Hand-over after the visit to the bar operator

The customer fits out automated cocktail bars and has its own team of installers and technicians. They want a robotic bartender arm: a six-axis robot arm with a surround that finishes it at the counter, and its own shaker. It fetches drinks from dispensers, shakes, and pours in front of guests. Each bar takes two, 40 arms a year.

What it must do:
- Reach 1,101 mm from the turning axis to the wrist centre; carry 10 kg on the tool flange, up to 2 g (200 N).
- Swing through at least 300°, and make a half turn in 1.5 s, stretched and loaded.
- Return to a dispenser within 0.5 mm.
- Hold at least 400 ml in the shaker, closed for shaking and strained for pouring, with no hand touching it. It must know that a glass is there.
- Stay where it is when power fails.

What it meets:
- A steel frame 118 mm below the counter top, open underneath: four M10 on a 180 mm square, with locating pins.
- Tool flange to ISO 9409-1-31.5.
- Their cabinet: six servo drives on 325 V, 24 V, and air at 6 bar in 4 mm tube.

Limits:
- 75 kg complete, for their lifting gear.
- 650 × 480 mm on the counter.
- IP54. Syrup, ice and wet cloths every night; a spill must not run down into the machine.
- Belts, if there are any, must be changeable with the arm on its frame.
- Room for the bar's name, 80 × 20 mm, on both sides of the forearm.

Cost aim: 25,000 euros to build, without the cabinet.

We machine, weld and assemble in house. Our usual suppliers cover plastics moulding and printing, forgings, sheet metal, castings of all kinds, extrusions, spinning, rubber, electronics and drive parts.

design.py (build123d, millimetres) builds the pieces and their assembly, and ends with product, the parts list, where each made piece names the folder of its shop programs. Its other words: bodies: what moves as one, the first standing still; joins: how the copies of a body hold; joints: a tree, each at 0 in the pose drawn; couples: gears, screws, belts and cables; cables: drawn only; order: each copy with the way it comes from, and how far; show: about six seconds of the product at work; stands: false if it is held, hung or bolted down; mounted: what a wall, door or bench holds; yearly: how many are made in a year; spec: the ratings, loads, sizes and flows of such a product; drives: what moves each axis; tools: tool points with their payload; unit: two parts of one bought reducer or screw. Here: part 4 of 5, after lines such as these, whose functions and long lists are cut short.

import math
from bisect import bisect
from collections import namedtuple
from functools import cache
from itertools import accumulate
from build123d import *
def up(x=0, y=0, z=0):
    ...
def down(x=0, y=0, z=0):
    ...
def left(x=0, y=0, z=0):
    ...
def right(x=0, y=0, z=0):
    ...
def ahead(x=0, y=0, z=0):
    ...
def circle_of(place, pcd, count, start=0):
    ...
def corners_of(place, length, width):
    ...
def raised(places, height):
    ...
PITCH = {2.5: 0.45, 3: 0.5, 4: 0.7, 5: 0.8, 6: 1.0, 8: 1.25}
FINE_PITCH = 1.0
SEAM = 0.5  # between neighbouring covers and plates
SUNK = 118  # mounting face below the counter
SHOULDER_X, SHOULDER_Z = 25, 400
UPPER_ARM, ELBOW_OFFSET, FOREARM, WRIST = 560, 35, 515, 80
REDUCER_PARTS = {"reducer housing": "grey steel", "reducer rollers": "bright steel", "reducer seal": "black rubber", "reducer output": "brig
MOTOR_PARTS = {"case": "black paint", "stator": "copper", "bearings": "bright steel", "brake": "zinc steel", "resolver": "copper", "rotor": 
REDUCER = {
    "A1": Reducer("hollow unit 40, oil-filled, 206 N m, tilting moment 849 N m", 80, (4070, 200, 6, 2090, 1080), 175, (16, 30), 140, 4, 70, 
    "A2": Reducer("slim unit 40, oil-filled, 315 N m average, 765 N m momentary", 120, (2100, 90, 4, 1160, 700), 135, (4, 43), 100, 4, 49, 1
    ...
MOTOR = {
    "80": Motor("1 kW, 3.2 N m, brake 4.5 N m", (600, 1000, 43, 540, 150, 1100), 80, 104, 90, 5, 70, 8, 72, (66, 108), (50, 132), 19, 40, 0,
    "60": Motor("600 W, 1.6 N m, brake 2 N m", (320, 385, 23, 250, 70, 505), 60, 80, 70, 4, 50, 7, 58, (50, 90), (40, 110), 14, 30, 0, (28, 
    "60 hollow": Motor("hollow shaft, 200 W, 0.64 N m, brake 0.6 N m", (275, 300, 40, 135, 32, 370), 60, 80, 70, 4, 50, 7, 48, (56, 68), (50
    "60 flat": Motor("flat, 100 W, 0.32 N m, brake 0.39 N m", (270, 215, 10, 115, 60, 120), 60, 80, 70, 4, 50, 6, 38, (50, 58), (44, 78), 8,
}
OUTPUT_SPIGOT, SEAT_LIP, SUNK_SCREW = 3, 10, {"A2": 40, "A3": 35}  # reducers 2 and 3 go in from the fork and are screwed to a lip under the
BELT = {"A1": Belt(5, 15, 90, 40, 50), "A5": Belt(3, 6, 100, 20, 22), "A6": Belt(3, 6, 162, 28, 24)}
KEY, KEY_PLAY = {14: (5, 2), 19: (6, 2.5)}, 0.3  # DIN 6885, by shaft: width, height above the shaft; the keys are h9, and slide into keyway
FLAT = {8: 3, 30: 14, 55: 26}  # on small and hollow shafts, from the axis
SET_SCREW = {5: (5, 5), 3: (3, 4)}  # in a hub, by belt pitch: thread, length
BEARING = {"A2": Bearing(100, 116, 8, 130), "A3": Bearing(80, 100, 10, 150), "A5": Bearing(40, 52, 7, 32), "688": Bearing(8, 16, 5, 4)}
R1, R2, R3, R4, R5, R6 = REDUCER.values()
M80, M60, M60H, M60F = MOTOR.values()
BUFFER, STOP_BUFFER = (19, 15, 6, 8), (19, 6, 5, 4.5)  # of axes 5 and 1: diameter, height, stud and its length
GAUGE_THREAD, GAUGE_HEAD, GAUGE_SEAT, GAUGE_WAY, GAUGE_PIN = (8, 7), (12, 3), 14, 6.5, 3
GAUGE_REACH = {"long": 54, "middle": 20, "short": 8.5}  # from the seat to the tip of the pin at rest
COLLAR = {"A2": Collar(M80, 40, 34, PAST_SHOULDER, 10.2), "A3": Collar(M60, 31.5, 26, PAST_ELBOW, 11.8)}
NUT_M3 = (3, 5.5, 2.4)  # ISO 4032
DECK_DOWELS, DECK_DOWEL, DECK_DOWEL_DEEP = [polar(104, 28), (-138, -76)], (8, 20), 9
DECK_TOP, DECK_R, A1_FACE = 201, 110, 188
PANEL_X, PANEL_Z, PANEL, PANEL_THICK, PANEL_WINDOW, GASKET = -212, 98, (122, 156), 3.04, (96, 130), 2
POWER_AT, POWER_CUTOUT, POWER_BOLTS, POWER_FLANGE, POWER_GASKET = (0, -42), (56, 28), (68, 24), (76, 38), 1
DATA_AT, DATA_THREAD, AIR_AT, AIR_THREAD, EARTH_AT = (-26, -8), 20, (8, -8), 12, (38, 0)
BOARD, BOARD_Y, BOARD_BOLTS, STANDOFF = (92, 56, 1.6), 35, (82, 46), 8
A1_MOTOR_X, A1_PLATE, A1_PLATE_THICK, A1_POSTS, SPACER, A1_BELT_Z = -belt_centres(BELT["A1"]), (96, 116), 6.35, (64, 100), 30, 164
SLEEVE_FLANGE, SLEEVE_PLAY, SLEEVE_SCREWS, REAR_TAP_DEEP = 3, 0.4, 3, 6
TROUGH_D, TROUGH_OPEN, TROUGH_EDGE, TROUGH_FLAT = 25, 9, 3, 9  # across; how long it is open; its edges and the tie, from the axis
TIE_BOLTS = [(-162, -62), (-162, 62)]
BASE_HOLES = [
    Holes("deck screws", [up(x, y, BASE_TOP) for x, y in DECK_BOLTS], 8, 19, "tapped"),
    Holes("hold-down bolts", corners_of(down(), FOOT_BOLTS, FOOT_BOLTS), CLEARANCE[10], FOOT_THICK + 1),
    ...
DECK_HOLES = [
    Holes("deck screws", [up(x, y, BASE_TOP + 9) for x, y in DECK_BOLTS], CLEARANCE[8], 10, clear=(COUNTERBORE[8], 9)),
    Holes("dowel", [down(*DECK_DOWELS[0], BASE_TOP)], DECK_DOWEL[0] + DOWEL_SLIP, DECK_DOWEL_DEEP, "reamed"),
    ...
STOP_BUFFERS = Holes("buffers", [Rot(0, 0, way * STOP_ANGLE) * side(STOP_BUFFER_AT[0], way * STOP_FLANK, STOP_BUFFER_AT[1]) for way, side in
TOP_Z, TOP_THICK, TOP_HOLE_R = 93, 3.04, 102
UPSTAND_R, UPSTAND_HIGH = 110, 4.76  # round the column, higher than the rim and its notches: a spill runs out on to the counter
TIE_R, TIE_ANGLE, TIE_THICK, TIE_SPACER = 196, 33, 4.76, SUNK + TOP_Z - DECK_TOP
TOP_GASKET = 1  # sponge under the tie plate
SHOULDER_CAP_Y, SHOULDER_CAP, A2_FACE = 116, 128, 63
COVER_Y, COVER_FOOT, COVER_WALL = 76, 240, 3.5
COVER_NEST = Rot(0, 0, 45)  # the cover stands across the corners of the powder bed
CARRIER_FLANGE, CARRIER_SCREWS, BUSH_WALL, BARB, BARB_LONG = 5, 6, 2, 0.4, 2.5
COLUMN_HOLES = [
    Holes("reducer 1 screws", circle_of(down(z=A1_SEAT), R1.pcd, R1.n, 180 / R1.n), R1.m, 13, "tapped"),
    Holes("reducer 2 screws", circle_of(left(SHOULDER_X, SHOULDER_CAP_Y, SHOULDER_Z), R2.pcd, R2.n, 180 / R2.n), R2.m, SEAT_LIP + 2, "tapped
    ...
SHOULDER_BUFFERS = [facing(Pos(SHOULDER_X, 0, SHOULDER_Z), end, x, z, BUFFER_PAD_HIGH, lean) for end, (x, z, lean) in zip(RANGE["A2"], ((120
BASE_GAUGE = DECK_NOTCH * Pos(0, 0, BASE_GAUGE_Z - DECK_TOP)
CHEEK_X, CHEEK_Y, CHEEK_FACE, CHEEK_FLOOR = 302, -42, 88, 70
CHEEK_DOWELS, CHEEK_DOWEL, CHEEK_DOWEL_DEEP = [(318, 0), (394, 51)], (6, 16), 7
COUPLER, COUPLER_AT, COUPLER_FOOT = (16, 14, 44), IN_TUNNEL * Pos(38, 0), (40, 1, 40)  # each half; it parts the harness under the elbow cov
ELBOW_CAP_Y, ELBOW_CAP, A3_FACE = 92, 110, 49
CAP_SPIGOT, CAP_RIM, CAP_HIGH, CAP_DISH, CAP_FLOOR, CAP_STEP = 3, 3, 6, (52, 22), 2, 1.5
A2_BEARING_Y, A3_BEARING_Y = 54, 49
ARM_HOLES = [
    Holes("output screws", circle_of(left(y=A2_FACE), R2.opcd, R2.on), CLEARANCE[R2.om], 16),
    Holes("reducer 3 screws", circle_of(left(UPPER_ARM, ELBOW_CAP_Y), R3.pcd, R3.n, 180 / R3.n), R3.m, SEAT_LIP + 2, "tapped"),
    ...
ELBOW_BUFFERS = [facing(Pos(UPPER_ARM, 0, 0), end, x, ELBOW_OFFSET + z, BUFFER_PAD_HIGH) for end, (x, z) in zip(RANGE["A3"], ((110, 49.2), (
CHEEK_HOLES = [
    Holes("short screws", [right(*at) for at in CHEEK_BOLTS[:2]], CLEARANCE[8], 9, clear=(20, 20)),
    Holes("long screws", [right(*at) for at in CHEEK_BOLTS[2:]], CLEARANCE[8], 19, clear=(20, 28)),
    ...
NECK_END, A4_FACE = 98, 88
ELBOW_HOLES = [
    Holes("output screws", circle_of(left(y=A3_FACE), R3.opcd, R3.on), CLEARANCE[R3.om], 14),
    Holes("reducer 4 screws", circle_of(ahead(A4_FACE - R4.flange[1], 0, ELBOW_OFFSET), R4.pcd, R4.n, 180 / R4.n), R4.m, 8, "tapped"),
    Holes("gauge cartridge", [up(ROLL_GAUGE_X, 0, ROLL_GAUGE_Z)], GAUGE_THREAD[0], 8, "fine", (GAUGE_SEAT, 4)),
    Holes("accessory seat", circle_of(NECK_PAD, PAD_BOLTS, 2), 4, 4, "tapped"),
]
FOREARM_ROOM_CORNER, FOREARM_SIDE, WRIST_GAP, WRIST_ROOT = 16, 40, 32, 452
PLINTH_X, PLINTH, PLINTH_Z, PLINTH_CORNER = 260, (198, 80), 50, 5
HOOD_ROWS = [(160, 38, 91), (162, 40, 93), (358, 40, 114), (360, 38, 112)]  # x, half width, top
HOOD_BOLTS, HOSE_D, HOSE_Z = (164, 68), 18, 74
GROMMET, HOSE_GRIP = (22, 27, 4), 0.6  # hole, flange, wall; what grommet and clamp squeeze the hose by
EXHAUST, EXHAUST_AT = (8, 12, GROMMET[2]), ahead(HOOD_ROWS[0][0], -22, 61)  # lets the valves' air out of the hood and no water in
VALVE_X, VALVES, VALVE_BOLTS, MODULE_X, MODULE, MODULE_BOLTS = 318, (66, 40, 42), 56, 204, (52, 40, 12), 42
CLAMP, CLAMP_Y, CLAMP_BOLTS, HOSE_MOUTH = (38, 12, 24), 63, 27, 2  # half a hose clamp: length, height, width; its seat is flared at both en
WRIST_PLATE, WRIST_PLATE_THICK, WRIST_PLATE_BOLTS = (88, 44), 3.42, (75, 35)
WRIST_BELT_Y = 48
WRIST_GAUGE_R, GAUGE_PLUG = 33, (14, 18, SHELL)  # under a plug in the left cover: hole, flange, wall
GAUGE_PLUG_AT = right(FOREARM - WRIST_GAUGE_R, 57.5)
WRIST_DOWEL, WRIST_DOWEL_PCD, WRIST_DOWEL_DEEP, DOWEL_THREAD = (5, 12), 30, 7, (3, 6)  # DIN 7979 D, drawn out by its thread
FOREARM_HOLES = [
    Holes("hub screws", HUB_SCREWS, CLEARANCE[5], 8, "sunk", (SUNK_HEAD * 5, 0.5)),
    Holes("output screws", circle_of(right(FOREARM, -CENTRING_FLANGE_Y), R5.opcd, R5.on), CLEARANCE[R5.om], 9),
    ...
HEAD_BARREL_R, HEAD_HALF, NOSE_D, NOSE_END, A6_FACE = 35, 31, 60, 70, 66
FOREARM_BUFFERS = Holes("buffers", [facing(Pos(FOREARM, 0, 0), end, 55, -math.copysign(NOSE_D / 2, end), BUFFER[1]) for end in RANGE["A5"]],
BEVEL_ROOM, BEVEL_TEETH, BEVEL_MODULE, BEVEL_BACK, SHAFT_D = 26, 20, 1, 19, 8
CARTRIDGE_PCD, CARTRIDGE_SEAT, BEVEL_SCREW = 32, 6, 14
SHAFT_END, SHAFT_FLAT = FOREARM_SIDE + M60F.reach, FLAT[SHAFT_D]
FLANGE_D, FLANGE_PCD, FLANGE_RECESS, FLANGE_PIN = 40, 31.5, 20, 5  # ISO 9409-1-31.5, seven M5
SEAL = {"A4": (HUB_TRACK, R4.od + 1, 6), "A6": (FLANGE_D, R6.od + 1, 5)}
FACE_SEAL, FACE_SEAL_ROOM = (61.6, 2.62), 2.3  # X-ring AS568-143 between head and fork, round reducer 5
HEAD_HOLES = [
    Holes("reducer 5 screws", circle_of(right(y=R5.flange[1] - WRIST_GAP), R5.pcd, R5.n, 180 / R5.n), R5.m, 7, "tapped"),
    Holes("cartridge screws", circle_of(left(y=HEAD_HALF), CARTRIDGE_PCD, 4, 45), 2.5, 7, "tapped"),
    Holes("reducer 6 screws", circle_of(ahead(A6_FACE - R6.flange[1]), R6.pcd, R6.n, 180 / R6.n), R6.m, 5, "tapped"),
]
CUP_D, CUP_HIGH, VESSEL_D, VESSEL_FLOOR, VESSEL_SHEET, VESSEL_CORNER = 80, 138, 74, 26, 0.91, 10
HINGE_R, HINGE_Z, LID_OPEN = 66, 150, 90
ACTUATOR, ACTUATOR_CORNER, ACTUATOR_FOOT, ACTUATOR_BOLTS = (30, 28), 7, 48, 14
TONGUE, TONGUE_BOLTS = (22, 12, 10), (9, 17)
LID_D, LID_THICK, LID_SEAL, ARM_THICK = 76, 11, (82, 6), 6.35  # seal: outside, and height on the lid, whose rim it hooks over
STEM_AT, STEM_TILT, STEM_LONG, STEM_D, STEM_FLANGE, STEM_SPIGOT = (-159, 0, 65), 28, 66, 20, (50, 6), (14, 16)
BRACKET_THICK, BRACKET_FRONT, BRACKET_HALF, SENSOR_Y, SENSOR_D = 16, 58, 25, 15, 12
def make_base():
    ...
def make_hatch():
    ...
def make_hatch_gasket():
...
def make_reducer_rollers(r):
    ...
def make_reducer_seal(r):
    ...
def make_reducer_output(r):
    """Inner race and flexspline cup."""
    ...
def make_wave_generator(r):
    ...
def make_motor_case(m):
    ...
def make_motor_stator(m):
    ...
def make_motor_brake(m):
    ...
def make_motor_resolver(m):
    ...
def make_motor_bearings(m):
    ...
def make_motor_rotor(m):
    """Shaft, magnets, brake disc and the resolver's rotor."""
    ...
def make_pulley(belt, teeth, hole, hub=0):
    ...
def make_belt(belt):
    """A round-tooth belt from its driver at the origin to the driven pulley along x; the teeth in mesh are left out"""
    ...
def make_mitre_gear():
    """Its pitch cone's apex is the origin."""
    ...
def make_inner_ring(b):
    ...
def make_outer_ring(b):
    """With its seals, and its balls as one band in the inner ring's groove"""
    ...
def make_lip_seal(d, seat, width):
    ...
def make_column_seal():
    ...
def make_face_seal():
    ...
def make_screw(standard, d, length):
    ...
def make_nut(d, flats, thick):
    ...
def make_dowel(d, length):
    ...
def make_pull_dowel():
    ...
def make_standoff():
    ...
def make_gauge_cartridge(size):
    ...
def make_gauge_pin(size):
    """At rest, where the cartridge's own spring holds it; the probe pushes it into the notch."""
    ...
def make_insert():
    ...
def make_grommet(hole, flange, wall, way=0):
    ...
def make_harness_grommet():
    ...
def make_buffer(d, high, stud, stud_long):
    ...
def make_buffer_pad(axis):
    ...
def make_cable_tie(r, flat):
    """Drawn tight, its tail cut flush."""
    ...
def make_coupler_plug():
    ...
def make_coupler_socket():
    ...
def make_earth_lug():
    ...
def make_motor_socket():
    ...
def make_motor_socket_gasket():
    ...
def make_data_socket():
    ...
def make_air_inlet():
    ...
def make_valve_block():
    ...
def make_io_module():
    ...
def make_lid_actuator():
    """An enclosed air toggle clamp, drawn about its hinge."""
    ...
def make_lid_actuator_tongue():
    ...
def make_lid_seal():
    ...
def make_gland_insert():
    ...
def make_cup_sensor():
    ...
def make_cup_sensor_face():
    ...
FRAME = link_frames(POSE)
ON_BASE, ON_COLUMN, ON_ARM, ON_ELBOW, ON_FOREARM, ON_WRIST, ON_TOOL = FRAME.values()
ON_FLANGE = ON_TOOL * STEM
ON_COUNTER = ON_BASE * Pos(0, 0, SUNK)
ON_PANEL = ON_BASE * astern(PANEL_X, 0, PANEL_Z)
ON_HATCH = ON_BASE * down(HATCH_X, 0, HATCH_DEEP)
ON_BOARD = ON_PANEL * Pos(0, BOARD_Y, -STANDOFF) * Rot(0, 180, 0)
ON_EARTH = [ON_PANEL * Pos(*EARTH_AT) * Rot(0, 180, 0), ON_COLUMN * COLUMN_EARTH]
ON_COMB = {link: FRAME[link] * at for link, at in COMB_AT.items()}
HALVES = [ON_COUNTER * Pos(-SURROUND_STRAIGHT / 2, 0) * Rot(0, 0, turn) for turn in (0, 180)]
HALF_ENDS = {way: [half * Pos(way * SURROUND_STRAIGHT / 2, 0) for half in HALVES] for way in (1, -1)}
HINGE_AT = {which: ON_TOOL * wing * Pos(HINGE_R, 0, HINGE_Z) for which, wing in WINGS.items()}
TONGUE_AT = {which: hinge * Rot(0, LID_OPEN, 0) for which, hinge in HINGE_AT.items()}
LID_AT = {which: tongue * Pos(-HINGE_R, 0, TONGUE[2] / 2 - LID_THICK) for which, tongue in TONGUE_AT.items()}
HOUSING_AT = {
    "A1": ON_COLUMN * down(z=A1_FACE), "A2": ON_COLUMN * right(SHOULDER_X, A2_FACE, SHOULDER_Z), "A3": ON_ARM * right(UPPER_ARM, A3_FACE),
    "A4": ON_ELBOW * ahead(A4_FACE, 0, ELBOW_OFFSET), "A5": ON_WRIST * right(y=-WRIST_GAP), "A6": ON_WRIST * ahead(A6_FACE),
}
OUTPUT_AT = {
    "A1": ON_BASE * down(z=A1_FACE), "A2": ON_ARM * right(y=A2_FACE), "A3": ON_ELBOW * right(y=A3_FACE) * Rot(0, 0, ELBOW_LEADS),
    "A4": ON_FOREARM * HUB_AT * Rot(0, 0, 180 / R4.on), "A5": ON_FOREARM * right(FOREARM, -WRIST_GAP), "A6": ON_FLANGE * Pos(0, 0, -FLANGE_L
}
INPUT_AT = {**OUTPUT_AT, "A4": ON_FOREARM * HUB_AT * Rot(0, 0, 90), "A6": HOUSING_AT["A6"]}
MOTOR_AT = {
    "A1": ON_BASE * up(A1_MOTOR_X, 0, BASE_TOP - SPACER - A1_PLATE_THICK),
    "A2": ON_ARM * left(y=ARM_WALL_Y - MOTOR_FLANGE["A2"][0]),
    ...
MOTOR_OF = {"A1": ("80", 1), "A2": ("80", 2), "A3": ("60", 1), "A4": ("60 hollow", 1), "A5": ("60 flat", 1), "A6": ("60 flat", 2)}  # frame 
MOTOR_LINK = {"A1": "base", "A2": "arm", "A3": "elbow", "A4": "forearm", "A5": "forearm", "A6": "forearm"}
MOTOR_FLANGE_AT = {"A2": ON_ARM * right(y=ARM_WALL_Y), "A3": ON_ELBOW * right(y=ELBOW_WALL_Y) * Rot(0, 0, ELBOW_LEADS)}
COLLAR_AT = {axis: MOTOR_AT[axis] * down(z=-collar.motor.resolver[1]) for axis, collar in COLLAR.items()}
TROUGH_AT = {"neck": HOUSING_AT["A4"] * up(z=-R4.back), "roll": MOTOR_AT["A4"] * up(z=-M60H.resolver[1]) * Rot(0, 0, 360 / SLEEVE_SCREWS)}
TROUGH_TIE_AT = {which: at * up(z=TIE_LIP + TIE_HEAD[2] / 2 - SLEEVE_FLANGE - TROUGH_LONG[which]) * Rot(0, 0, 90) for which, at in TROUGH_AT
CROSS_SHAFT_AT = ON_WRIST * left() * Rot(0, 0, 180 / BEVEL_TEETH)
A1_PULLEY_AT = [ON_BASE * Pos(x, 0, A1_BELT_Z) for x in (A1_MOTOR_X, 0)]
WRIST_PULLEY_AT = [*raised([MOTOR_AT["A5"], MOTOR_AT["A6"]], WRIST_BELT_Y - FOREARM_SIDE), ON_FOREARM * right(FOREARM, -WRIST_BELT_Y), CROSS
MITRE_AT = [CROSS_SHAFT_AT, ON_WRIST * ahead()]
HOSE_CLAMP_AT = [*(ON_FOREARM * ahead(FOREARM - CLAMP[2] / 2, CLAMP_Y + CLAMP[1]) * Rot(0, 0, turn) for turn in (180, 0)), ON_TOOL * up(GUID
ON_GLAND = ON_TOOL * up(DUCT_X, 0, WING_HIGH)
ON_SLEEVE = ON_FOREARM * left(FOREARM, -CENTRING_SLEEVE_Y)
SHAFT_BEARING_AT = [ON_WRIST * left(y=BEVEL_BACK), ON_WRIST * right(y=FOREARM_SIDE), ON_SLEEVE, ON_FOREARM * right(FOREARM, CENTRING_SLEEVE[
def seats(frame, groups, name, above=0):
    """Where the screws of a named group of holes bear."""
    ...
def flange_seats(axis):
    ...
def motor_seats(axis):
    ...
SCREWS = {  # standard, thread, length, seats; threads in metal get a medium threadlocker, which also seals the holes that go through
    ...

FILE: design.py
    "Cap screw": ("ISO7380", 6, 12, [ON_COLUMN * left(SHOULDER_X, SHOULDER_CAP_Y + CAP_FLOOR, SHOULDER_Z), ON_ARM * left(UPPER_ARM, ELBOW_CAP_Y + CAP_FLOOR)]),
    "A3 reducer screw": ("ISO4762", R3.m, SUNK_SCREW["A3"], flange_seats("A3")),
    "A3 output screw": ("ISO4762", R3.om, 25, seats(MOTOR_FLANGE_AT["A3"], motor_flange("A3", M60)[1:], "output screws")),
    "A3 motor screw": ("ISO4762", M60.m, 16, motor_seats("A3")),
    "Short cheek screw": ("ISO4762", 8, 20, seats(ON_ARM, CHEEK_HOLES, "short screws")),
    "Long cheek screw": ("ISO4762", 8, 30, seats(ON_ARM, CHEEK_HOLES, "long screws")),
    "A3 carrier screw": ("ISO4762", 4, 12, seats(ON_ARM, CHEEK_HOLES, "carrier screws", CARRIER_FLANGE)),
    "Elbow cover screw": ("ISO4762", 3, 12, seats(ON_ARM, [EGG_HOLES], "screws")),
    "A4 reducer screw": ("ISO4762", R4.m, 20, flange_seats("A4")),
    "A4 output screw": ("ISO4762", R4.om, 40, seats(ON_FOREARM * HUB_AT, HUB_HOLES, "output screws")),
    "A4 motor screw": ("ISO4762", M60H.m, 16, motor_seats("A4")),
    "Forearm screw": ("ISO10642", 5, 16, seats(ON_FOREARM, FOREARM_HOLES, "hub screws")),
    "A5 reducer screw": ("ISO4762", R5.m, 12, flange_seats("A5")),
    "A5 output screw": ("ISO4762", R5.om, 14, seats(ON_SLEEVE, [SLEEVE_HOLES], "output screws")),
    "A5 motor screw": ("ISO4762", M60F.m, 10, motor_seats("A5")),
    "A5 plate screw": ("ISO4762", 3, 8, seats(ON_FOREARM, FOREARM_HOLES, "motor 5 plate screws", WRIST_PLATE_THICK)),
    "A6 reducer screw": ("ISO4762", R6.m, 10, flange_seats("A6")),
    "A6 output screw": ("ISO4762", R6.om, 16, seats(ON_FLANGE, FLANGE_HOLES, "output screws")),
    "A6 motor screw": ("ISO4762", M60F.m, 10, motor_seats("A6")),
    "A6 plate screw": ("ISO4762", 3, 8, seats(ON_FOREARM, FOREARM_HOLES, "motor 6 plate screws", WRIST_PLATE_THICK)),
    "A1 pulley set screw": ("ISO4026", *SET_SCREW[5], [at * ahead(tip + SET_SCREW[5][1]) for at, tip in zip(A1_PULLEY_AT, (M80.shaft / 2 + KEY[M80.shaft][1], FLAT[R1.hub]))]),
    "Wrist set screw": ("ISO4026", *SET_SCREW[3], [at * ahead(SHAFT_FLAT + SET_SCREW[3][1]) for at in WRIST_PULLEY_AT + raised(MITRE_AT, BEVEL_SCREW)]),
    "Cartridge screw": ("ISO4762", 2.5, 12, seats(ON_WRIST, HEAD_HOLES, "cartridge screws", CARTRIDGE_SEAT)),
    "Cable cover screw": ("ISO7380", 3, 10, seats(ON_FOREARM, [cover_holes("cable")], "screws")),
    "Left cover screw": ("ISO7380", 3, 10, seats(ON_FOREARM, [cover_holes("left")], "screws")),
    "Right cover screw": ("ISO7380", 3, 10, seats(ON_FOREARM, [cover_holes("right")], "screws")),
    "Hose clamp screw": ("ISO4762", 3, 30, seats(ON_FOREARM, [CLAMP_SEATS], "inserts", 2 * CLAMP[1])),
    "Valve block screw": ("ISO4762", 3, 16, seats(ON_FOREARM, FOREARM_HOLES, "valve block screws", 10)),
    "Module screw": ("ISO4762", 3, 10, seats(ON_FOREARM, FOREARM_HOLES, "module screws", 4)),
    "Hood screw": ("ISO4762", 3, 10, seats(ON_FOREARM, [HOOD_HOLES], "screws")),
    "Stem screw": ("ISO4762", 5, 12, circle_of(ON_FLANGE * up(z=STEM_FLANGE[1]), FLANGE_PCD, 4, 45)),
    "Cross screw": ("ISO4762", 5, 40, seats(ON_TOOL, GUIDE_HOLES, "cross screw")),
    "Hose guide screw": ("ISO4762", 3, 20, seats(ON_TOOL, GUIDE_HOLES, "clamp screws", CLAMP[1])),
    "Stem set screw": ("ISO4026", 5, 6, seats(ON_TOOL, BLOCK_HOLES, "stem set screw")),
    "Stem block screw": ("ISO4762", 5, 35, seats(ON_TOOL, BLOCK_HOLES, "holder screws")),
    "Actuator screw": ("ISO4762", 5, 30, seats(ON_TOOL, HOLDER_HOLES, "actuator screws")),

    "Sensor bracket screw": ("ISO4762", 4, 20, seats(ON_TOOL, BRACKET_HOLES, "screw")),
    "Strainer arm screw": ("ISO7380", 3, 14, seats(LID_AT["strainer"], [lid_arm_holes("strainer")], "screws", LID_THICK)),
    "Plain arm screw": ("ISO7380", 3, 14, seats(LID_AT["plain"], [lid_arm_holes("plain")], "screws", LID_THICK)),
    "Surround screw": ("ISO4762", 5, 25, [end * LUG_HOLE.places[0] for end in HALF_ENDS[1]]),
    "Tie plate screw": ("ISO7380", 5, 25, [ON_COUNTER * up(x, y, TOP_Z + TOP_THICK + TOP_GASKET + TIE_THICK) for x, y in TIE_BOLTS]),
}
GAUGES = {
    "long": [ON_COLUMN * BASE_GAUGE],
    "middle": seats(ON_COLUMN, COLUMN_HOLES, "gauge cartridge") + seats(ON_ARM, ARM_HOLES, "gauge cartridge"),
    "short": seats(ON_ELBOW, ELBOW_HOLES, "gauge cartridge") + seats(ON_FOREARM, FOREARM_HOLES, "gauge cartridge"),
}


def at_each(places, piece):
    return [place * piece for place in places]


def screws(name):
    return at_each(SCREWS[name][3], make_screw(*SCREWS[name][:3]))


def motors(size, make):
    return at_each([MOTOR_AT[axis] for axis, (frame, _) in MOTOR_OF.items() if frame == size], make(MOTOR[size]))


if __name__ == "__main__":
    assembly = Compound(children=[
        ON_BASE * make_base(),  # Base-1
        ON_HATCH * make_hatch(),  # Hatch-1
        ON_HATCH * Pos(0, 0, -GASKET) * make_hatch_gasket(),  # Hatch gasket-1
        ON_BASE * make_deck(),  # Deck-1
        *at_each(seats(ON_BASE, BASE_HOLES, "deck dowels", -12), make_dowel(*DECK_DOWEL)),  # Deck dowel
        ON_BASE * make_stop_block(),  # Stop block-1
        *at_each(seats(ON_BASE, [STOP_BUFFERS], "buffers"), make_buffer(*STOP_BUFFER)),  # Stop buffer
        ON_PANEL * Pos(0, 0, -GASKET) * make_connector_gasket(),  # Connector gasket-1
        ON_PANEL * make_connector_plate(),  # Connector plate-1
        ON_PANEL * Pos(*POWER_AT, PANEL_THICK) * make_motor_socket(),  # Motor socket-1
        ON_PANEL * Pos(*POWER_AT, PANEL_THICK) * make_motor_socket_gasket(),  # Motor socket gasket-1
        ON_PANEL * Pos(*DATA_AT, PANEL_THICK) * make_data_socket(),  # Data socket-1
        ON_PANEL * down(*DATA_AT) * make_nut(DATA_THREAD, 24, 4),  # Data socket nut-1
        ON_PANEL * Pos(*AIR_AT, PANEL_THICK) * make_air_inlet(),  # Air inlet-1
        ON_PANEL * down(*AIR_AT) * make_nut(AIR_THREAD, 15, 4),  # Air inlet nut-1
        *at_each(corners_of(ON_PANEL * down(0, BOARD_Y), *BOARD_BOLTS), make_standoff()),  # Standoff
        *at_each(ON_EARTH, make_earth_lug()),  # Earth lug
        ON_PANEL * Pos(*EARTH_AT, PANEL_THICK) * make_nut(4, 7, 3.2),  # Earth nut-1
        ON_BOARD * make_resolver_board(),  # Resolver board-1
        MOTOR_AT["A1"] * make_base_motor_plate(),  # Base motor plate-1
        *at_each(seats(ON_BASE, DECK_HOLES, "motor plate screws"), tube(13, 3.2, SPACER)),  # Spacer
        A1_PULLEY_AT[0] * make_pulley(BELT["A1"], BELT["A1"].driver, M80.shaft),  # A1 motor pulley-1
        A1_PULLEY_AT[1] * make_pulley(BELT["A1"], BELT["A1"].driven, R1.hub),  # A1 input pulley-1
        ON_BASE * Pos(A1_MOTOR_X, 0, A1_BELT_Z) * make_belt(BELT["A1"]),  # A1 belt-1
        HOUSING_AT["A1"] * Pos(0, 0, -R1.back) * make_base_cable_sleeve(),  # Base cable sleeve-1
        *at_each(HALVES, make_surround_wall()),  # Surround wall
        *at_each(HALVES, make_surround_lip()),  # Surround lip
        *at_each([ON_COUNTER * up(z=TOP_Z), ON_COUNTER * down(z=TOP_Z + TOP_THICK)], make_surround_top()),  # Surround top
        *at_each([ON_COUNTER * up(z=TOP_Z + TOP_THICK), ON_COUNTER * down(z=TOP_Z + TOP_THICK + UPSTAND_HIGH)], make_surround_upstand()),  # Surround upstand
        *at_each(HALF_ENDS[1], make_surround_lug()),  # Surround lug
        *at_each(HALF_ENDS[-1], make_tapped_surround_lug()),  # Tapped surround lug
        *at_each(seats(ON_BASE, DECK_HOLES, "tie plate screws"), tube(16, 5.25, TIE_SPACER)),  # Tie spacer
        ON_COUNTER * Pos(0, 0, TOP_Z + TOP_THICK) * make_tie_gasket(),  # Tie gasket-1
        *at_each([ON_COUNTER * up(x, y, TOP_Z + TOP_THICK) for x, y in TIE_BOLTS], tube(10, 2.35, TOP_GASKET)),  # Tie washer
        ON_COUNTER * Pos(0, 0, TOP_Z + TOP_THICK + TOP_GASKET) * make_tie_plate(),  # Tie plate-1
        ON_COUNTER * Pos(0, 0, TOP_Z) * make_front_seam_seal(),  # Front seam seal-1
        ON_COUNTER * Pos(0, 0, TOP_Z) * make_middle_seam_seal(),  # Middle seam seal-1
        ON_COUNTER * Pos(0, 0, TOP_Z) * make_rear_seam_seal(),  # Rear seam seal-1
        *at_each([ON_COLUMN * up(z=z) for z in (SUNK + TOP_Z + TOP_THICK + UPSTAND_HIGH, DECK_TOP)], make_column_seal()),  # Column seal
        ON_COLUMN * make_column(),  # Column-1
        *at_each(ON_COMB.values(), make_harness_clamp()),  # Harness clamp
        *at_each(ON_COMB.values(), make_harness_grommet()),  # Harness grommet
        *at_each([at * Rot(0, 0, 30) for at in seats(ON_COMB["base"], [COMB_HOLES], "screws")], make_nut(*NUT_M3)),  # Base clamp nut
        COLLAR_AT["A2"] * make_shoulder_lead_collar(),  # Shoulder lead collar-1
        COLLAR_AT["A2"] * up(z=saddle_z("A2")) * make_cable_tie(*COLLAR["A2"][1:3]),  # Shoulder tie-1
        COLLAR_AT["A3"] * make_elbow_lead_collar(),  # Elbow lead collar-1
        COLLAR_AT["A3"] * up(z=saddle_z("A3")) * make_cable_tie(*COLLAR["A3"][1:3]),  # Elbow tie-1
        ON_ARM * COUPLER_AT * make_coupler_socket(),  # Coupler socket-1
        ON_ARM * COUPLER_AT * make_coupler_plug(),  # Coupler plug-1
        ON_COLUMN * make_column_gasket(),  # Column gasket-1
        ON_COLUMN * COVER_NEST.inverse() * make_column_cover(),  # Column cover-1
        ON_COLUMN * left(SHOULDER_X, SHOULDER_CAP_Y, SHOULDER_Z) * make_shoulder_cap(),  # Shoulder cap-1
        ON_COLUMN * right(SHOULDER_X, -COVER_Y, SHOULDER_Z) * make_shoulder_carrier(),  # Shoulder carrier-1
        ON_COLUMN * right(SHOULDER_X, -COVER_Y - CARRIER_FLANGE, SHOULDER_Z) * make_shoulder_cable_bush(),  # Shoulder cable bush-1
        ON_ARM * right(y=-A2_BEARING_Y) * make_inner_ring(BEARING["A2"]),  # A2 bearing inner ring-1
        ON_ARM * right(y=-A2_BEARING_Y) * make_outer_ring(BEARING["A2"]),  # A2 bearing outer ring-1
        ON_ARM * make_upper_arm(),  # Upper arm-1
        MOTOR_FLANGE_AT["A2"] * make_shoulder_motor_flange(),  # Shoulder motor flange-1
        ON_ARM * make_elbow_cheek(),  # Elbow cheek-1
        *at_each(seats(ON_ARM, ARM_HOLES, "cheek dowels", -10), make_dowel(*CHEEK_DOWEL)),  # Cheek dowel
        ON_ARM * make_elbow_gasket(),  # Elbow gasket-1
        ON_ARM * make_elbow_cover(),  # Elbow cover-1
        ON_ARM * left(UPPER_ARM, ELBOW_CAP_Y) * make_elbow_cap(),  # Elbow cap-1
        ON_ARM * right(UPPER_ARM, -CHEEK_FLOOR) * Rot(0, 0, 30) * make_elbow_carrier(),  # Elbow carrier-1
        ON_ARM * right(UPPER_ARM, -CHEEK_FLOOR - CARRIER_FLANGE) * make_elbow_cable_bush(),  # Elbow cable bush-1
        ON_ELBOW * right(y=-A3_BEARING_Y) * make_inner_ring(BEARING["A3"]),  # A3 bearing inner ring-1
        ON_ELBOW * right(y=-A3_BEARING_Y) * make_outer_ring(BEARING["A3"]),  # A3 bearing outer ring-1
        ON_ELBOW * make_elbow_housing(),  # Elbow housing-1
        MOTOR_FLANGE_AT["A3"] * make_elbow_motor_flange(),  # Elbow motor flange-1
        ON_ELBOW * ahead(NECK_END - SEAL["A4"][2], 0, ELBOW_OFFSET) * make_lip_seal(*SEAL["A4"]),  # A4 lip seal-1
        ON_FOREARM * HUB_AT * make_roll_hub(),  # Roll hub-1
        TROUGH_AT["neck"] * make_neck_clamp(),  # Neck clamp-1
        TROUGH_AT["roll"] * make_roll_cable_sleeve(),  # Roll cable sleeve-1
        *at_each(TROUGH_TIE_AT.values(), make_cable_tie(TROUGH_D / 2, TROUGH_FLAT)),  # Harness tie
        ON_FOREARM * make_forearm(),  # Forearm-1
        ON_FOREARM * make_cable_gasket(),  # Cable gasket-1
        ON_FOREARM * make_left_belt_gasket(),  # Left belt gasket-1
        ON_FOREARM * make_right_belt_gasket(),  # Right belt gasket-1
        ON_FOREARM * make_cable_cover(),  # Cable cover-1
        ON_FOREARM * make_left_belt_cover(),  # Left belt cover-1
        ON_FOREARM * GAUGE_PLUG_AT * make_grommet(*GAUGE_PLUG),  # Gauge plug-1
        *at_each(seats(ON_FOREARM, [CLAMP_SEATS], "inserts"), make_insert()),  # Threaded insert
        ON_FOREARM * make_right_belt_cover(),  # Right belt cover-1
        ON_FOREARM * make_hood_gasket(),  # Hood gasket-1
        ON_FOREARM * ahead(HOOD_ROWS[0][0], 0, HOSE_Z) * make_grommet(*GROMMET, HOSE_D - HOSE_GRIP),  # Hose grommet-1
        ON_FOREARM * EXHAUST_AT * make_grommet(*EXHAUST),  # Exhaust valve-1
        ON_FOREARM * make_valve_hood(),  # Valve hood-1
        ON_FOREARM * Pos(VALVE_X, 0, PLINTH_Z) * make_valve_block(),  # Valve block-1
        ON_FOREARM * Pos(MODULE_X, 0, PLINTH_Z) * make_io_module(),  # IO module-1
        *at_each(HOSE_CLAMP_AT, make_hose_clamp()),  # Hose clamp
        *at_each([MOTOR_AT[axis] * Rot(0, 0, 180) for axis in ("A5", "A6")], make_wrist_motor_plate()),  # Wrist motor plate
        WRIST_PULLEY_AT[0] * make_pulley(BELT["A5"], BELT["A5"].driver, SHAFT_D),  # A5 motor pulley-1
        WRIST_PULLEY_AT[2] * make_pulley(BELT["A5"], BELT["A5"].driven, SHAFT_D),  # Stub shaft pulley-1
        WRIST_PULLEY_AT[1] * make_pulley(BELT["A6"], BELT["A6"].driver, SHAFT_D),  # A6 motor pulley-1
        WRIST_PULLEY_AT[3] * make_pulley(BELT["A6"], BELT["A6"].driven, SHAFT_D, WRIST_BELT_Y - FOREARM_SIDE),  # Cross shaft pulley-1
        WRIST_PULLEY_AT[0] * Rot(0, 0, 180) * make_belt(BELT["A5"]),  # A5 belt-1
        WRIST_PULLEY_AT[1] * Rot(0, 0, 180) * make_belt(BELT["A6"]),  # A6 belt-1
        ON_FOREARM * right(FOREARM) * make_stub_shaft(),  # Stub shaft-1
        ON_SLEEVE * make_centring_sleeve(),  # Centring sleeve-1
        *at_each(seats(ON_FOREARM, FOREARM_HOLES, "output dowels", -WRIST_DOWEL[1] - SEAM), make_pull_dowel()),  # Wrist dowel
        ON_WRIST * make_wrist_head(),  # Wrist head-1
        ON_WRIST * right(y=FACE_SEAL_ROOM / 2 - WRIST_GAP) * make_face_seal(),  # A5 face seal-1
        ON_WRIST * left() * make_bevel_cartridge(),  # Bevel cartridge-1
        ON_WRIST * right(y=FOREARM_SIDE) * make_inner_ring(BEARING["A5"]),  # A5 bearing inner ring-1
        ON_WRIST * right(y=FOREARM_SIDE) * make_outer_ring(BEARING["A5"]),  # A5 bearing outer ring-1
        *at_each(SHAFT_BEARING_AT[:2], make_inner_ring(BEARING["688"])),  # Shaft bearing inner ring
        *at_each(SHAFT_BEARING_AT[:2], make_outer_ring(BEARING["688"])),  # Shaft bearing outer ring
        *at_each(SHAFT_BEARING_AT[2:], make_inner_ring(BEARING["688"])),  # Stub bearing inner ring
        *at_each(SHAFT_BEARING_AT[2:], make_outer_ring(BEARING["688"])),  # Stub bearing outer ring
        CROSS_SHAFT_AT * make_cross_shaft(),  # Cross shaft-1
        *at_each(MITRE_AT, make_mitre_gear()),  # Mitre gear
        ON_WRIST * ahead(NOSE_END - SEAL["A6"][2]) * make_lip_seal(*SEAL["A6"]),  # A6 lip seal-1
        ON_FLANGE * make_tool_flange(),  # Tool flange-1
        *at_each(seats(ON_FLANGE, FLANGE_HOLES, "tool pin", -6), make_dowel(FLANGE_PIN, 10)),  # Tool pin
        ON_FLANGE * make_stem(),  # Stem-1
        ON_TOOL * make_stem_block(),  # Stem block-1
        ON_TOOL * make_hose_guide(),  # Hose guide-1
        ON_GLAND * make_hose_gland(),  # Hose gland-1
        ON_GLAND * Pos(0, 0, GLAND_SEAT) * make_gland_insert(),  # Gland insert-1
        ON_TOOL * make_shaker_holder(),  # Shaker holder-1
        ON_TOOL * Pos(0, 0, VESSEL_FLOOR) * make_vessel(),  # Vessel-1
        ON_TOOL * make_sensor_bracket(),  # Sensor bracket-1
        *at_each(seats(ON_TOOL, BRACKET_HOLES, "sensors"), make_cup_sensor()),  # Cup sensor
        *at_each(seats(ON_TOOL, BRACKET_HOLES, "sensors"), make_cup_sensor_face()),  # Cup sensor face
        *at_each(seats(ON_TOOL, BRACKET_HOLES, "lead ways", -20), tube(6.6, 2.3, 7)),  # Sensor lead bush
        *at_each(HINGE_AT.values(), make_lid_actuator()),  # Lid actuator
        *at_each(TONGUE_AT.values(), make_lid_actuator_tongue()),  # Lid actuator tongue
        LID_AT["strainer"] * make_strainer_lid(),  # Strainer lid-1
        LID_AT["strainer"] * Pos(0, 0, LID_THICK) * make_strainer_lid_arm(),  # Strainer lid arm-1
        LID_AT["plain"] * make_plain_lid(),  # Plain lid-1
        LID_AT["plain"] * Pos(0, 0, LID_THICK) * make_plain_lid_arm(),  # Plain lid arm-1
        *at_each(LID_AT.values(), make_lid_seal()),  # Lid seal
        *at_each([ON_COLUMN * at for at in SHOULDER_BUFFERS], make_buffer_pad("A2")),  # Shoulder buffer
        *at_each([ON_ARM * at for at in ELBOW_BUFFERS], make_buffer_pad("A3")),  # Elbow buffer
        *at_each(seats(ON_FOREARM, [FOREARM_BUFFERS], "buffers"), make_buffer(*BUFFER)),  # Buffer
        *at_each(GAUGES["long"], make_gauge_cartridge("long")),  # Long gauge cartridge
        *at_each(GAUGES["long"], make_gauge_pin("long")),  # Long gauge pin
        *at_each(GAUGES["middle"], make_gauge_cartridge("middle")),  # Gauge cartridge
        *at_each(GAUGES["middle"], make_gauge_pin("middle")),  # Gauge pin
        *at_each(GAUGES["short"], make_gauge_cartridge("short")),  # Short gauge cartridge
        *at_each(GAUGES["short"], make_gauge_pin("short")),  # Short gauge pin
        HOUSING_AT["A1"] * make_reducer_housing(R1),  # A1 reducer housing-1
        HOUSING_AT["A1"] * make_reducer_rollers(R1),  # A1 reducer rollers-1
        HOUSING_AT["A1"] * make_reducer_seal(R1),  # A1 reducer seal-1
        OUTPUT_AT["A1"] * make_reducer_output(R1),  # A1 reducer output-1
        INPUT_AT["A1"] * make_wave_generator(R1),  # A1 wave generator-1
        HOUSING_AT["A2"] * make_reducer_housing(R2),  # A2 reducer housing-1
        HOUSING_AT["A2"] * make_reducer_rollers(R2),  # A2 reducer rollers-1
        HOUSING_AT["A2"] * make_reducer_seal(R2),  # A2 reducer seal-1
        OUTPUT_AT["A2"] * make_reducer_output(R2),  # A2 reducer output-1
        INPUT_AT["A2"] * make_wave_generator(R2),  # A2 wave generator-1
        HOUSING_AT["A3"] * make_reducer_housing(R3),  # A3 reducer housing-1
        HOUSING_AT["A3"] * make_reducer_rollers(R3),  # A3 reducer rollers-1
        HOUSING_AT["A3"] * make_reducer_seal(R3),  # A3 reducer seal-1
        OUTPUT_AT["A3"] * make_reducer_output(R3),  # A3 reducer output-1
        INPUT_AT["A3"] * make_wave_generator(R3),  # A3 wave generator-1
        HOUSING_AT["A4"] * make_reducer_housing(R4),  # A4 reducer housing-1
        HOUSING_AT["A4"] * make_reducer_rollers(R4),  # A4 reducer rollers-1
        HOUSING_AT["A4"] * make_reducer_seal(R4),  # A4 reducer seal-1
        OUTPUT_AT["A4"] * make_reducer_output(R4),  # A4 reducer output-1
        INPUT_AT["A4"] * make_wave_generator(R4),  # A4 wave generator-1
        HOUSING_AT["A5"] * make_reducer_housing(R5),  # A5 reducer housing-1
        HOUSING_AT["A5"] * make_reducer_rollers(R5),  # A5 reducer rollers-1
        HOUSING_AT["A5"] * make_reducer_seal(R5),  # A5 reducer seal-1
        OUTPUT_AT["A5"] * make_reducer_output(R5),  # A5 reducer output-1
        INPUT_AT["A5"] * make_wave_generator(R5),  # A5 wave generator-1
        HOUSING_AT["A6"] * make_reducer_housing(R6),  # A6 reducer housing-1
        HOUSING_AT["A6"] * make_reducer_rollers(R6),  # A6 reducer rollers-1
        HOUSING_AT["A6"] * make_reducer_seal(R6),  # A6 reducer seal-1
        OUTPUT_AT["A6"] * make_reducer_output(R6),  # A6 reducer output-1
        INPUT_AT["A6"] * make_wave_generator(R6),  # A6 wave generator-1
        *motors("80", make_motor_case),  # Motor 80 case
        *motors("80", make_motor_stator),  # Motor 80 stator
        *motors("80", make_motor_bearings),  # Motor 80 bearings
        *motors("80", make_motor_brake),  # Motor 80 brake
        *motors("80", make_motor_resolver),  # Motor 80 resolver
        *motors("80", make_motor_rotor),  # Motor 80 rotor
        *motors("60", make_motor_case),  # Motor 60 case
        *motors("60", make_motor_stator),  # Motor 60 stator
        *motors("60", make_motor_bearings),  # Motor 60 bearings
        *motors("60", make_motor_brake),  # Motor 60 brake
        *motors("60", make_motor_resolver),  # Motor 60 resolver
        *motors("60", make_motor_rotor),  # Motor 60 rotor
        *motors("60 hollow", make_motor_case),  # Motor 60 hollow case
        *motors("60 hollow", make_motor_stator),  # Motor 60 hollow stator
        *motors("60 hollow", make_motor_bearings),  # Motor 60 hollow bearings
        *motors("60 hollow", make_motor_brake),  # Motor 60 hollow brake
        *motors("60 hollow", make_motor_resolver),  # Motor 60 hollow resolver
        *motors("60 hollow", make_motor_rotor),  # Motor 60 hollow rotor
        *motors("60 flat", make_motor_case),  # Motor 60 flat case
        *motors("60 flat", make_motor_stator),  # Motor 60 flat stator
        *motors("60 flat", make_motor_bearings),  # Motor 60 flat bearings
        *motors("60 flat", make_motor_brake),  # Motor 60 flat brake
        *motors("60 flat", make_motor_resolver),  # Motor 60 flat resolver
        *motors("60 flat", make_motor_rotor),  # Motor 60 flat rotor
        *screws("Hatch screw"),  # Hatch screw
        *screws("A1 sleeve screw"),  # A1 sleeve screw
        *screws("A4 sleeve screw"),  # A4 sleeve screw
        *screws("A4 clamp screw"),  # A4 clamp screw
        *screws("A2 collar screw"),  # A2 collar screw
        *screws("A3 collar screw"),  # A3 collar screw
        *screws("Base clamp screw"),  # Base clamp screw
        *screws("Coupler screw"),  # Coupler screw
        *screws("Stem set screw"),  # Stem set screw
        *screws("Deck screw"),  # Deck screw
        *screws("Stop block screw"),  # Stop block screw
        *screws("Connector plate screw"),  # Connector plate screw
        *screws("Motor socket screw"),  # Motor socket screw
        *screws("Earth screw"),  # Earth screw
        *screws("Board screw"),  # Board screw
        *screws("A1 reducer screw"),  # A1 reducer screw
        *screws("A1 output screw"),  # A1 output screw
        *screws("A1 motor screw"),  # A1 motor screw
        *screws("A1 plate screw"),  # A1 plate screw
        *screws("A2 reducer screw"),  # A2 reducer screw
        *screws("A2 output screw"),  # A2 output screw
        *screws("A2 motor screw"),  # A2 motor screw
        *screws("A2 carrier screw"),  # A2 carrier screw
        *screws("Shoulder buffer screw"),  # Shoulder buffer screw
        *screws("Elbow buffer screw"),  # Elbow buffer screw
        *screws("Column cover upper screw"),  # Column cover upper screw
        *screws("Column cover lower screw"),  # Column cover lower screw
        *screws("Blanking screw"),  # Blanking screw
        *screws("Harness clamp screw"),  # Harness clamp screw
        *screws("A1 pulley set screw"),  # A1 pulley set screw
        *screws("Wrist set screw"),  # Wrist set screw
        *screws("Cap screw"),  # Cap screw
        *screws("A3 reducer screw"),  # A3 reducer screw
        *screws("A3 output screw"),  # A3 output screw
        *screws("A3 motor screw"),  # A3 motor screw
        *screws("Short cheek screw"),  # Short cheek screw
        *screws("Long cheek screw"),  # Long cheek screw
        *screws("A3 carrier screw"),  # A3 carrier screw
        *screws("Elbow cover screw"),  # Elbow cover screw
        *screws("A4 reducer screw"),  # A4 reducer screw
        *screws("A4 output screw"),  # A4 output screw
        *screws("A4 motor screw"),  # A4 motor screw
        *screws("Forearm screw"),  # Forearm screw
        *screws("A5 reducer screw"),  # A5 reducer screw
        *screws("A5 output screw"),  # A5 output screw
        *screws("A5 motor screw"),  # A5 motor screw
        *screws("A5 plate screw"),  # A5 plate screw
        *screws("A6 reducer screw"),  # A6 reducer screw
        *screws("A6 output screw"),  # A6 output screw
        *screws("A6 motor screw"),  # A6 motor screw
        *screws("A6 plate screw"),  # A6 plate screw
        *screws("Cartridge screw"),  # Cartridge screw
        *screws("Cable cover screw"),  # Cable cover screw
        *screws("Left cover screw"),  # Left cover screw

        *screws("Right cover screw"),  # Right cover screw
        *screws("Hose clamp screw"),  # Hose clamp screw
        *screws("Valve block screw"),  # Valve block screw
        *screws("Module screw"),  # Module screw
        *screws("Hood screw"),  # Hood screw
        *screws("Stem screw"),  # Stem screw
        *screws("Cross screw"),  # Cross screw
        *screws("Hose guide screw"),  # Hose guide screw
        *screws("Stem block screw"),  # Stem block screw
        *screws("Actuator screw"),  # Actuator screw
        *screws("Sensor bracket screw"),  # Sensor bracket screw
        *screws("Strainer arm screw"),  # Strainer arm screw
        *screws("Plain arm screw"),  # Plain arm screw
        *screws("Surround screw"),  # Surround screw
        *screws("Tie plate screw"),  # Tie plate screw
    ])


# ---- Pieces
TEAL = "#17587a paint"
MADE = {  # material: pieces and their finishes
    "aluminium A356": dict.fromkeys(["Base", "Column", "Upper arm", "Elbow cheek", "Elbow housing", "Forearm", "Wrist head", "Surround lug", "Tapped surround lug"], TEAL),
    "aluminium 6061-T6": {
        **dict.fromkeys(["Deck", "Shoulder motor flange", "Elbow motor flange", "Shoulder carrier", "Elbow carrier", "Roll hub", "Stem block", "Hose guide", "Hose gland", "Shaker holder", "Sensor bracket"], "aluminium"),
        **dict.fromkeys(["Shoulder cap", "Elbow cap"], "polished aluminium")},
    "aluminium 7075-T6": {"Stop block": "aluminium"},
    "aluminium 5052-H32": {**dict.fromkeys(["Surround wall", "Surround top", "Surround upstand", "Tie plate"], TEAL), "Connector plate": "aluminium", "Hatch": "aluminium"},
    "aluminium 6063-T6": {"Surround lip": TEAL},
    "stainless steel 304": dict.fromkeys(["Base motor plate", "Wrist motor plate", "Vessel", "Plain lid arm", "Strainer lid arm"], "stainless steel"),
    "stainless steel 303": dict.fromkeys(["Tool flange", "Stem", "Bevel cartridge", "Centring sleeve", "Cross shaft", "Stub shaft"], "stainless steel"),
    "acetal (POM)": {
        **dict.fromkeys(["Shoulder cable bush", "Elbow cable bush", "Hose clamp"], "white plastic"),
        **dict.fromkeys(["Plain lid", "Strainer lid"], "#b9b6b0 plastic")},
    "PA12": {
        **dict.fromkeys(["Column cover", "Cable cover", "Left belt cover", "Right belt cover", "Valve hood"], TEAL), "Elbow cover": "black paint",
        **dict.fromkeys(["Harness clamp", "Shoulder lead collar", "Elbow lead collar", "Neck clamp", "Base cable sleeve", "Roll cable sleeve"], "white plastic")},
    "foam": {  # closed-cell silicone sponge, drawn at its free thickness
        **dict.fromkeys(["Column gasket", "Elbow gasket", "Connector gasket", "Hatch gasket", "Right belt gasket"], "white rubber"),
        **dict.fromkeys(["Cable gasket", "Left belt gasket", "Hood gasket", "Tie gasket", "Front seam seal", "Middle seam seal", "Rear seam seal"], "black rubber")},
    "FR4": {"Resolver board": "green"},
}


def xyz(place):
    return [round(v, 4) for v in place.position]


def heading(place, way=(0, 0, 1)):
    return [round(v, 7) for v in ((place * Pos(way)).position - place.position).normalized()]


def threads(places, d, depth, male=False, pitch=None):
    return [{"male": male, "d": d, "pitch": pitch or PITCH[d], "from": xyz(place), "to": xyz(place * Pos(0, 0, -depth))} for place in places]


def bought(name, material, finish, grams, **more):
    return {"bought": name, "material": material, "finish": finish, "grams": round(grams, 1), **more}


def screw_finish(name):
    """Black inside the joints, painted over in the castings' skin, bright elsewhere."""
    return "blackened steel" if name[:2] in REDUCER else TEAL if name.endswith(("cheek screw", "Forearm screw", "Tie plate screw", "Blanking screw")) else "stainless steel"


def piece_list():
    pieces = {name: {"folder": name.lower().replace(" ", "_"), "material": material, "finish": finish} for material, group in MADE.items() for name, finish in group.items()}
    pieces |= {name: {"bought": f"{standard} M{d}x{length}", "finish": screw_finish(name)} for name, (standard, d, length, _) in SCREWS.items()}
    for axis, r in REDUCER.items():
        for (part, finish), grams in zip(REDUCER_PARTS.items(), r.grams):
            pieces[f"{axis} {part}"] = bought(f"strain wave reducer, {r.name}, {r.ratio} to 1, crossed roller output bearing", "rubber FKM" if "seal" in part else "alloy steel", finish, grams)
        pieces[f"{axis} reducer output"]["threads"] = threads(circle_of(up(), r.opcd, r.on), r.om, 2.4 * r.om)
        if r.kind == "closed":
            pieces[f"{axis} reducer housing"]["threads"] = threads([down(z=-r.back)], 6, rear_wall(r))
        if r.kind in REAR_TAPS:
            pieces[f"{axis} reducer housing"]["threads"] = threads(REAR_TAPS[r.kind], 3, REAR_TAP_DEEP)
    for size, m in MOTOR.items():
        for (part, finish), grams in zip(MOTOR_PARTS.items(), m.grams):
            pieces[f"Motor {size} {part}"] = bought(f"AC servo motor {m.size}, 325 V, 6000 rpm, {m.name} 24 V, resolver, thermal protector in the winding", "aluminium" if part == "case" else "steel", finish, grams)
        pieces[f"Motor {size} case"]["threads"] = threads(tail_taps(m), 3, REAR_TAP_DEEP)
    for axis, b in BEARING.items():
        for ring, share in (("inner", 0.4), ("outer", 0.6)):
            if axis == "688":
                pieces[f"Shaft bearing {ring} ring"] = {"bought": "BEARING 688"}
                pieces[f"Stub bearing {ring} ring"] = bought(f"ball bearing 688, {b.d} x {b.od} x {b.width}, shielded, radial play MC5, 13 to 20 um", "bearing steel", "ground steel", share * b.grams)
            else:
                pieces[f"{axis} bearing {ring} ring"] = bought(f"thin section bearing {b.d} x {b.od} x {b.width}, radial, sealed", "bearing steel", "ground steel", share * b.grams)
    for axis, belt in BELT.items():
        pieces[f"{axis} belt"] = bought(f"timing belt round-tooth {belt.pitch} mm, {belt.width} wide, endless, {belt.teeth} teeth", "rubber", "black rubber", belt.pitch**2 * belt.teeth * belt.width / 1300, flexible=True)
    for axis, (d, od, width) in SEAL.items():
        pieces[f"{axis} lip seal"] = bought(f"rotary shaft seal {d} x {od} x {width}, type A", "rubber FKM", "black rubber", od / 5)
    for name, reach in zip(("Long gauge", "Gauge", "Short gauge"), GAUGE_REACH.values()):
        gauge = f"zeroing gauge cartridge M8 x 1, sealed sprung pin, reach {reach}, stroke 6"
        pieces[f"{name} cartridge"] = bought(gauge, "stainless steel", TEAL, 3 + reach / 5, threads=threads([up()], *GAUGE_THREAD, True, FINE_PITCH))
        pieces[f"{name} pin"] = bought(gauge, "stainless steel", "stainless steel", (reach + 2) / 18)
    actuator, sensor, data, air = "pneumatic swing actuator, enclosed toggle clamp, bore 20, 6 bar, with end switches", "photoelectric sensor M12, 24 V", "data socket M23, 17 pins, 24 V 4 A, with nut", "push-in bulkhead fitting, 4 mm tube, with nut"
    return pieces | {
        "A1 motor pulley": bought("timing pulley HTD 5M, 40 teeth, 15 mm belt, bore 19, keyway", "aluminium 6061", "aluminium", 125, threads=threads([ahead(30)], 5, 17.7)),
        "A1 input pulley": bought("timing pulley HTD 5M, 50 teeth, 15 mm belt, D bore 55", "aluminium 6061", "aluminium", 110, threads=threads([ahead(38)], 5, 12)),
        "A5 motor pulley": bought("timing pulley HTD 3M, 20 teeth, 6 mm belt, D bore 8", "aluminium 6061", "aluminium", 6, threads=threads([ahead(8)], 3, 5)),
        "Stub shaft pulley": bought("timing pulley HTD 3M, 22 teeth, 6 mm belt, D bore 8", "aluminium 6061", "aluminium", 7, threads=threads([ahead(9)], 3, 6)),
        "A6 motor pulley": bought("timing pulley HTD 3M, 28 teeth, 6 mm belt, D bore 8", "aluminium 6061", "aluminium", 12, threads=threads([ahead(12)], 3, 9)),
        "Cross shaft pulley": bought("timing pulley HTD 3M, 24 teeth, 6 mm belt, D bore 8", "aluminium 6061", "aluminium", 9, threads=threads([ahead(10)], 3, 7)),
        "Mitre gear": bought("mitre bevel gear, module 1, 20 teeth, hardened, D bore 8", "case-hardened steel", "blackened steel", 11, threads=threads([ahead(7, 0, BEVEL_SCREW)], 3, 4)),
        "Spacer": bought("spacer sleeve 13 x 6.6 x 30", "steel", "zinc steel", 23),
        "Tie spacer": bought("spacer sleeve 16 x 5.5 x 10", "aluminium", "aluminium", 4.8),
        "Standoff": bought("male-female hexagon standoff M3 x 8 + 4", "brass", "brass", 1.6, threads=threads([up()], 3, 4, True) + threads([up(z=STANDOFF)], 3, STANDOFF - 2)),
        "Motor socket": bought("power inlet socket, rectangular, 36 pins, 500 V 16 A, keyed, with a latching plug for each lead inside", "zinc", "grey paint", 155),
        "Data socket": bought(data, "brass", "nickel", 45, threads=threads([up()], DATA_THREAD, 12, True, 1.5)),
        "Data socket nut": bought(data, "brass", "nickel", 6, threads=threads([up(z=4)], DATA_THREAD, 4, pitch=1.5)),
        "Air inlet": bought(air, "brass", "nickel", 18, threads=threads([up()], AIR_THREAD, 14, True, FINE_PITCH)),
        "Air inlet nut": bought(air, "brass", "nickel", 3, threads=threads([up(z=4)], AIR_THREAD, 4, pitch=FINE_PITCH)),
        "Buffer": bought("polyurethane bumper 19 x 15 with M6 stud, 92 Shore A", "polyurethane rubber", "black rubber", 8, threads=threads([up()], *BUFFER[2:], True)),
        "Stop buffer": bought("polyurethane bumper 19 x 6 with M5 stud, 92 Shore A", "polyurethane rubber", "black rubber", 4, threads=threads([up()], *STOP_BUFFER[2:], True)),
        "Shoulder buffer": bought("polyurethane stop pad 70 x 24 x 10, 92 Shore A, two steel-bushed holes", "polyurethane rubber", "black rubber", 21),
        "Elbow buffer": bought("polyurethane stop pad 44 x 20 x 10, 92 Shore A, two steel-bushed holes", "polyurethane rubber", "black rubber", 11),
        "A5 face seal": bought("X-ring 61.6 x 2.62, greased", "rubber FKM", "black rubber", 2),
        "Threaded insert": {"bought": "INSERT M3x6"},
        "Hose grommet": bought("cable grommet, 22 hole, 4 wall, for 18 hose", "rubber EPDM", "grey rubber", 2),
        "Harness grommet": bought("split multi-hole cable grommet, twelve leads", "rubber EPDM", "black rubber", 7),
        "Sensor lead bush": bought("ribbed cable grommet, 6 hole, for 2 mm lead", "rubber EPDM", "black rubber", 0.3),
        "Gland insert": bought("multi-hole gland insert 16 x 6, four holes of 4 and four of 2", "rubber EPDM", "black rubber", 1),
        "Exhaust valve": bought("snap-in umbrella check valve, 8 hole, opens at 10 mbar", "silicone", "black rubber", 0.6),
        "Gauge plug": bought("blanking grommet, 14 hole, 2.5 wall", "rubber EPDM", "#17587a rubber", 1.5),
        "Column seal": bought("V-ring 200, low section, fitted width 8", "rubber NBR", "black rubber", 20),
        "Motor socket gasket": bought("flat flange gasket 76 x 38 x 1.2", "rubber NBR", "black rubber", 2),
        **{f"{name} tie": bought(f"cable tie 3.6 x {length}, nylon, 180 N", "pa66", "black plastic", length / 200, flexible=True) for name, length in (("Harness", 140), ("Shoulder", 300), ("Elbow", 250))},
        **{f"Coupler {half}": bought("hybrid harness connector, keyed and latching: 24 contacts 500 V 9 A, 36 signal contacts, 4 mm air", "PA6", "black plastic", 18) for half in ("socket", "plug")},
        "Base clamp nut": {"bought": "ISO4032 M3"},
        "Tie washer": {"bought": "ISO7089 M5"},
        "Earth nut": {"bought": "ISO4032 M4"},
        "Earth lug": bought("ring terminal M4, serrated, 1.5 mm2", "copper", "tin", 1.3),
        "Valve block": bought("pneumatic valve block, three 5/2 solenoid valves, 24 V 1 W", "aluminium", "aluminium", 190),
        "IO module": bought("fieldbus module, 6 inputs and 4 outputs, 24 V", "PA6", "black plastic", 45),
        "Lid actuator": bought(actuator, "aluminium", "aluminium", 170, threads=threads(circle_of(down(z=ACTUATOR_FOOT - HINGE_Z), ACTUATOR_BOLTS, 2), 5, 10)),
        "Lid actuator tongue": bought(actuator, "stainless steel", "stainless steel", 26, threads=threads([up(-x, 0, TONGUE[2] / 2) for x in TONGUE_BOLTS], 3, TONGUE[2])),
        "Lid seal": bought("silicone rim seal 76 with hollow bead, 30 Shore A, food grade", "silicone", "white rubber", 13),
        "Cup sensor": bought(sensor, "stainless steel", "stainless steel", 10, threads=threads([up(z=7)], SENSOR_D, 17, True, FINE_PITCH)),
        "Cup sensor face": bought(sensor, "PC", "#2a35b0 plastic", 0.3),
        "Cheek dowel": {"bought": "ISO2338 6x16"},
        "Deck dowel": {"bought": "ISO2338 8x20"},
        "Wrist dowel": bought("pull dowel pin DIN 7979 D, 5 m6 x 12, hardened, with M3 extraction thread", "alloy steel", "ground steel", 1.5, threads=threads([up(z=WRIST_DOWEL[1])], *DOWEL_THREAD)),
        "Tool pin": {"bought": "ISO2338 5x10"},
    }


# ---- Order of assembly; each step also says on which body its copies ride
BODIES = {"base": []}
UP, DOWN, LEFT, RIGHT, AHEAD, ASTERN = (0, 0, 1), (0, 0, -1), (0, 1, 0), (0, -1, 0), (1, 0, 0), (-1, 0, 0)


def copies(name, count, first=1):
    return [f"{name}-{k}" for k in range(first, first + count)]


def put(body, names, way=None, travel=60, frame=None, others=None):
    riders = {body: [names] if isinstance(names, str) else names, **(others or {})}
    for rider, group in riders.items():
        BODIES.setdefault(rider, []).extend(name for name in group if name[0] != "@")
    step = {"put": [name for group in riders.values() for name in group]}
    return step | {"from": heading(frame or FRAME[body], way), "travel": travel} if way else step


def fasten(body, name, travel=None):
    """One step for each direction in which the screws of this name are driven."""
    _, _, length, places = SCREWS[name]
    ways = {}
    for copy, place in zip(copies(name, len(places)), places):
        ways.setdefault(tuple(round(v, 3) for v in heading(place)), (place, []))[1].append(copy)
    return [put(body, group, UP, travel or length + 8, place) for place, group in ways.values()]


def put_reducer(axis, housing, output, way=None, travel=70):
    fixed = [f"{axis} reducer {part}-1" for part in ("housing", "rollers", "seal")]
    return put(housing, fixed, way, travel, others={output: [f"{axis} reducer output-1"], f"{axis} input": [f"{axis} wave generator-1"]})


def motor_part(axis, part):
    return f"Motor {MOTOR_OF[axis][0]} {part}-{MOTOR_OF[axis][1]}"


def put_motor(axis, travel=None):
    rotor = {f"{axis} motor" if axis in BELT else f"{axis} input": [motor_part(axis, "rotor")]}
    return put(MOTOR_LINK[axis], [motor_part(axis, part) for part in MOTOR_PARTS if part != "rotor"], travel and DOWN, travel, MOTOR_AT[axis], rotor)


def set_screw(body, k, name="Wrist set screw"):
    return put(body, f"{name}-{k}", UP, 22, SCREWS[name][3][k - 1])


def belt_motor(axis, plate, pulley, *screw):
    link = MOTOR_LINK[axis]
    return {"group": f"{axis} motor set", "steps": [put(link, plate), put_motor(axis, 50), *fasten(link, f"{axis} motor screw"), put(f"{axis} motor", pulley, UP, 40, MOTOR_AT[axis]), set_screw(f"{axis} motor", *screw)]}


def buffers(body, name, places):
    return [put(body, f"{name}-{k}", UP, 30, FRAME[body] * at) for k, at in enumerate(places, 1)]


def put_gauge(body, size, k):
    name = "Gauge" if size == "middle" else f"{size.capitalize()} gauge"
    return put(body, [f"{name} cartridge-{k}", f"{name} pin-{k}"], UP, GAUGE_REACH[size] + 20, GAUGES[size][k - 1])


def put_bearing(name, outer, inner, way, copy=1, frame=None):
    return put(outer, f"{name} bearing outer ring-{copy}", way, 50, frame, {inner: [f"{name} bearing inner ring-{copy}"]})


def put_belt(body, axis):
    return put(body, f"{axis} belt-1") | {"in_place": "wound"}  # laid over the pulleys with the motor loose, then tensioned in the slots


def by_way_of(frame, *moves):
    """The straight moves, in a frame's axes, that lead from a piece's place to the outside."""
    return {"path": [[round(v, 4) for v in (frame * Pos(move)).position - frame.position] for move in moves]}


def harness_clamp(body, k):
    """The grommet is closed round the leads and pushed into the clamp. The base's goes in through the hatch and is screwed from outside."""
    at, name = ON_COMB[body], f"harness clamp {k}"
    closed = [put(body, f"Harness clamp-{k}"), put(body, f"Harness grommet-{k}", LEFT, 20, at)]
    if body == "base":
        return [{"group": name, "steps": [*closed, put(body, copies("Base clamp nut", 2), UP, 12, at)]}, put(body, f"@{name}") | by_way_of(ON_BASE, (0, -14, 0), (0, 0, -100)), *fasten(body, "Base clamp screw")]
    return [{"group": name, "steps": closed}, put(body, f"@{name}", UP, 40, at), put(body, copies("Harness clamp screw", 2, 2 * k - 3), UP, 33, at)]


def tie(body, name):
    return put(body, name) | {"in_place": "tied"}


def put_collar(axis, name):
    link = MOTOR_LINK[axis]
    return [put(link, f"{name} lead collar-1", RIGHT, 40), *fasten(link, f"{axis} collar screw"), tie(link, f"{name} tie-1")]


def surround_half(k):
    return {"group": f"surround half {k}", "steps": [
        put("base", f"Surround wall-{k}"), put("base", f"Surround top-{k}", UP, 20), put("base", f"Surround upstand-{k}", UP, 20),
        put("base", f"Surround lip-{k}", DOWN, 30), put("base", [f"Surround lug-{k}", f"Tapped surround lug-{k}"], DOWN, 45)]}


def lid_steps(which, k):
    name, body, at = f"{which.capitalize()} lid", f"{which} lid", LID_AT[which]
    return [
        {"group": body, "steps": [put(body, f"{name}-1"), put(body, f"Lid seal-{k}", DOWN, 20, at), put(body, f"{name} arm-1", UP, 30, at), put(body, copies(f"{which.capitalize()} arm screw", 2), UP, 30, at)]},
        put(body, f"@{body}", UP, 15, at), put(body, copies(f"{which.capitalize()} arm screw", 2, 3), UP, 20, at)]


ORDER = [
    put("base", "Base-1"), put("base", copies("Deck dowel", 2), UP),
    belt_motor("A1", "Base motor plate-1", "A1 motor pulley-1", 1, "A1 pulley set screw"),
    {"group": "base reducer", "steps": [put_reducer("A1", "column", "base"), put("column", "Base cable sleeve-1", UP, 120), *fasten("column", "A1 sleeve screw")]},
    {"group": "turret", "steps": [
        put("column", "Column-1"), put("column", "Column seal-1", DOWN, 30), put("column", "Column seal-2", DOWN, 20), put("column", "@base reducer", DOWN, 70), *fasten("column", "A1 reducer screw"),
        put("base", "Deck-1", DOWN, 70), *fasten("base", "A1 output screw"), put("A1 input", "A1 input pulley-1", DOWN, 40, ON_BASE), set_screw("A1 input", 2, "A1 pulley set screw"),
        put("base", copies("Spacer", 4), DOWN), put("base", "@A1 motor set", DOWN), put_belt("base", "A1"), *fasten("base", "A1 plate screw")]},
    # The arm's harness is drawn through the turret's bore and window on the bench. The deck, like the elbow cheek and the caps, is bedded on flange sealant
    put("base", "@turret", UP, 190), *fasten("base", "Deck screw"), put_gauge("column", "long", 1),
    # Shoulder
    put_reducer("A2", "column", "arm") | by_way_of(ON_COLUMN, (0, -55, 0), (0, 0, 170)), *fasten("column", "A2 reducer screw", 220),
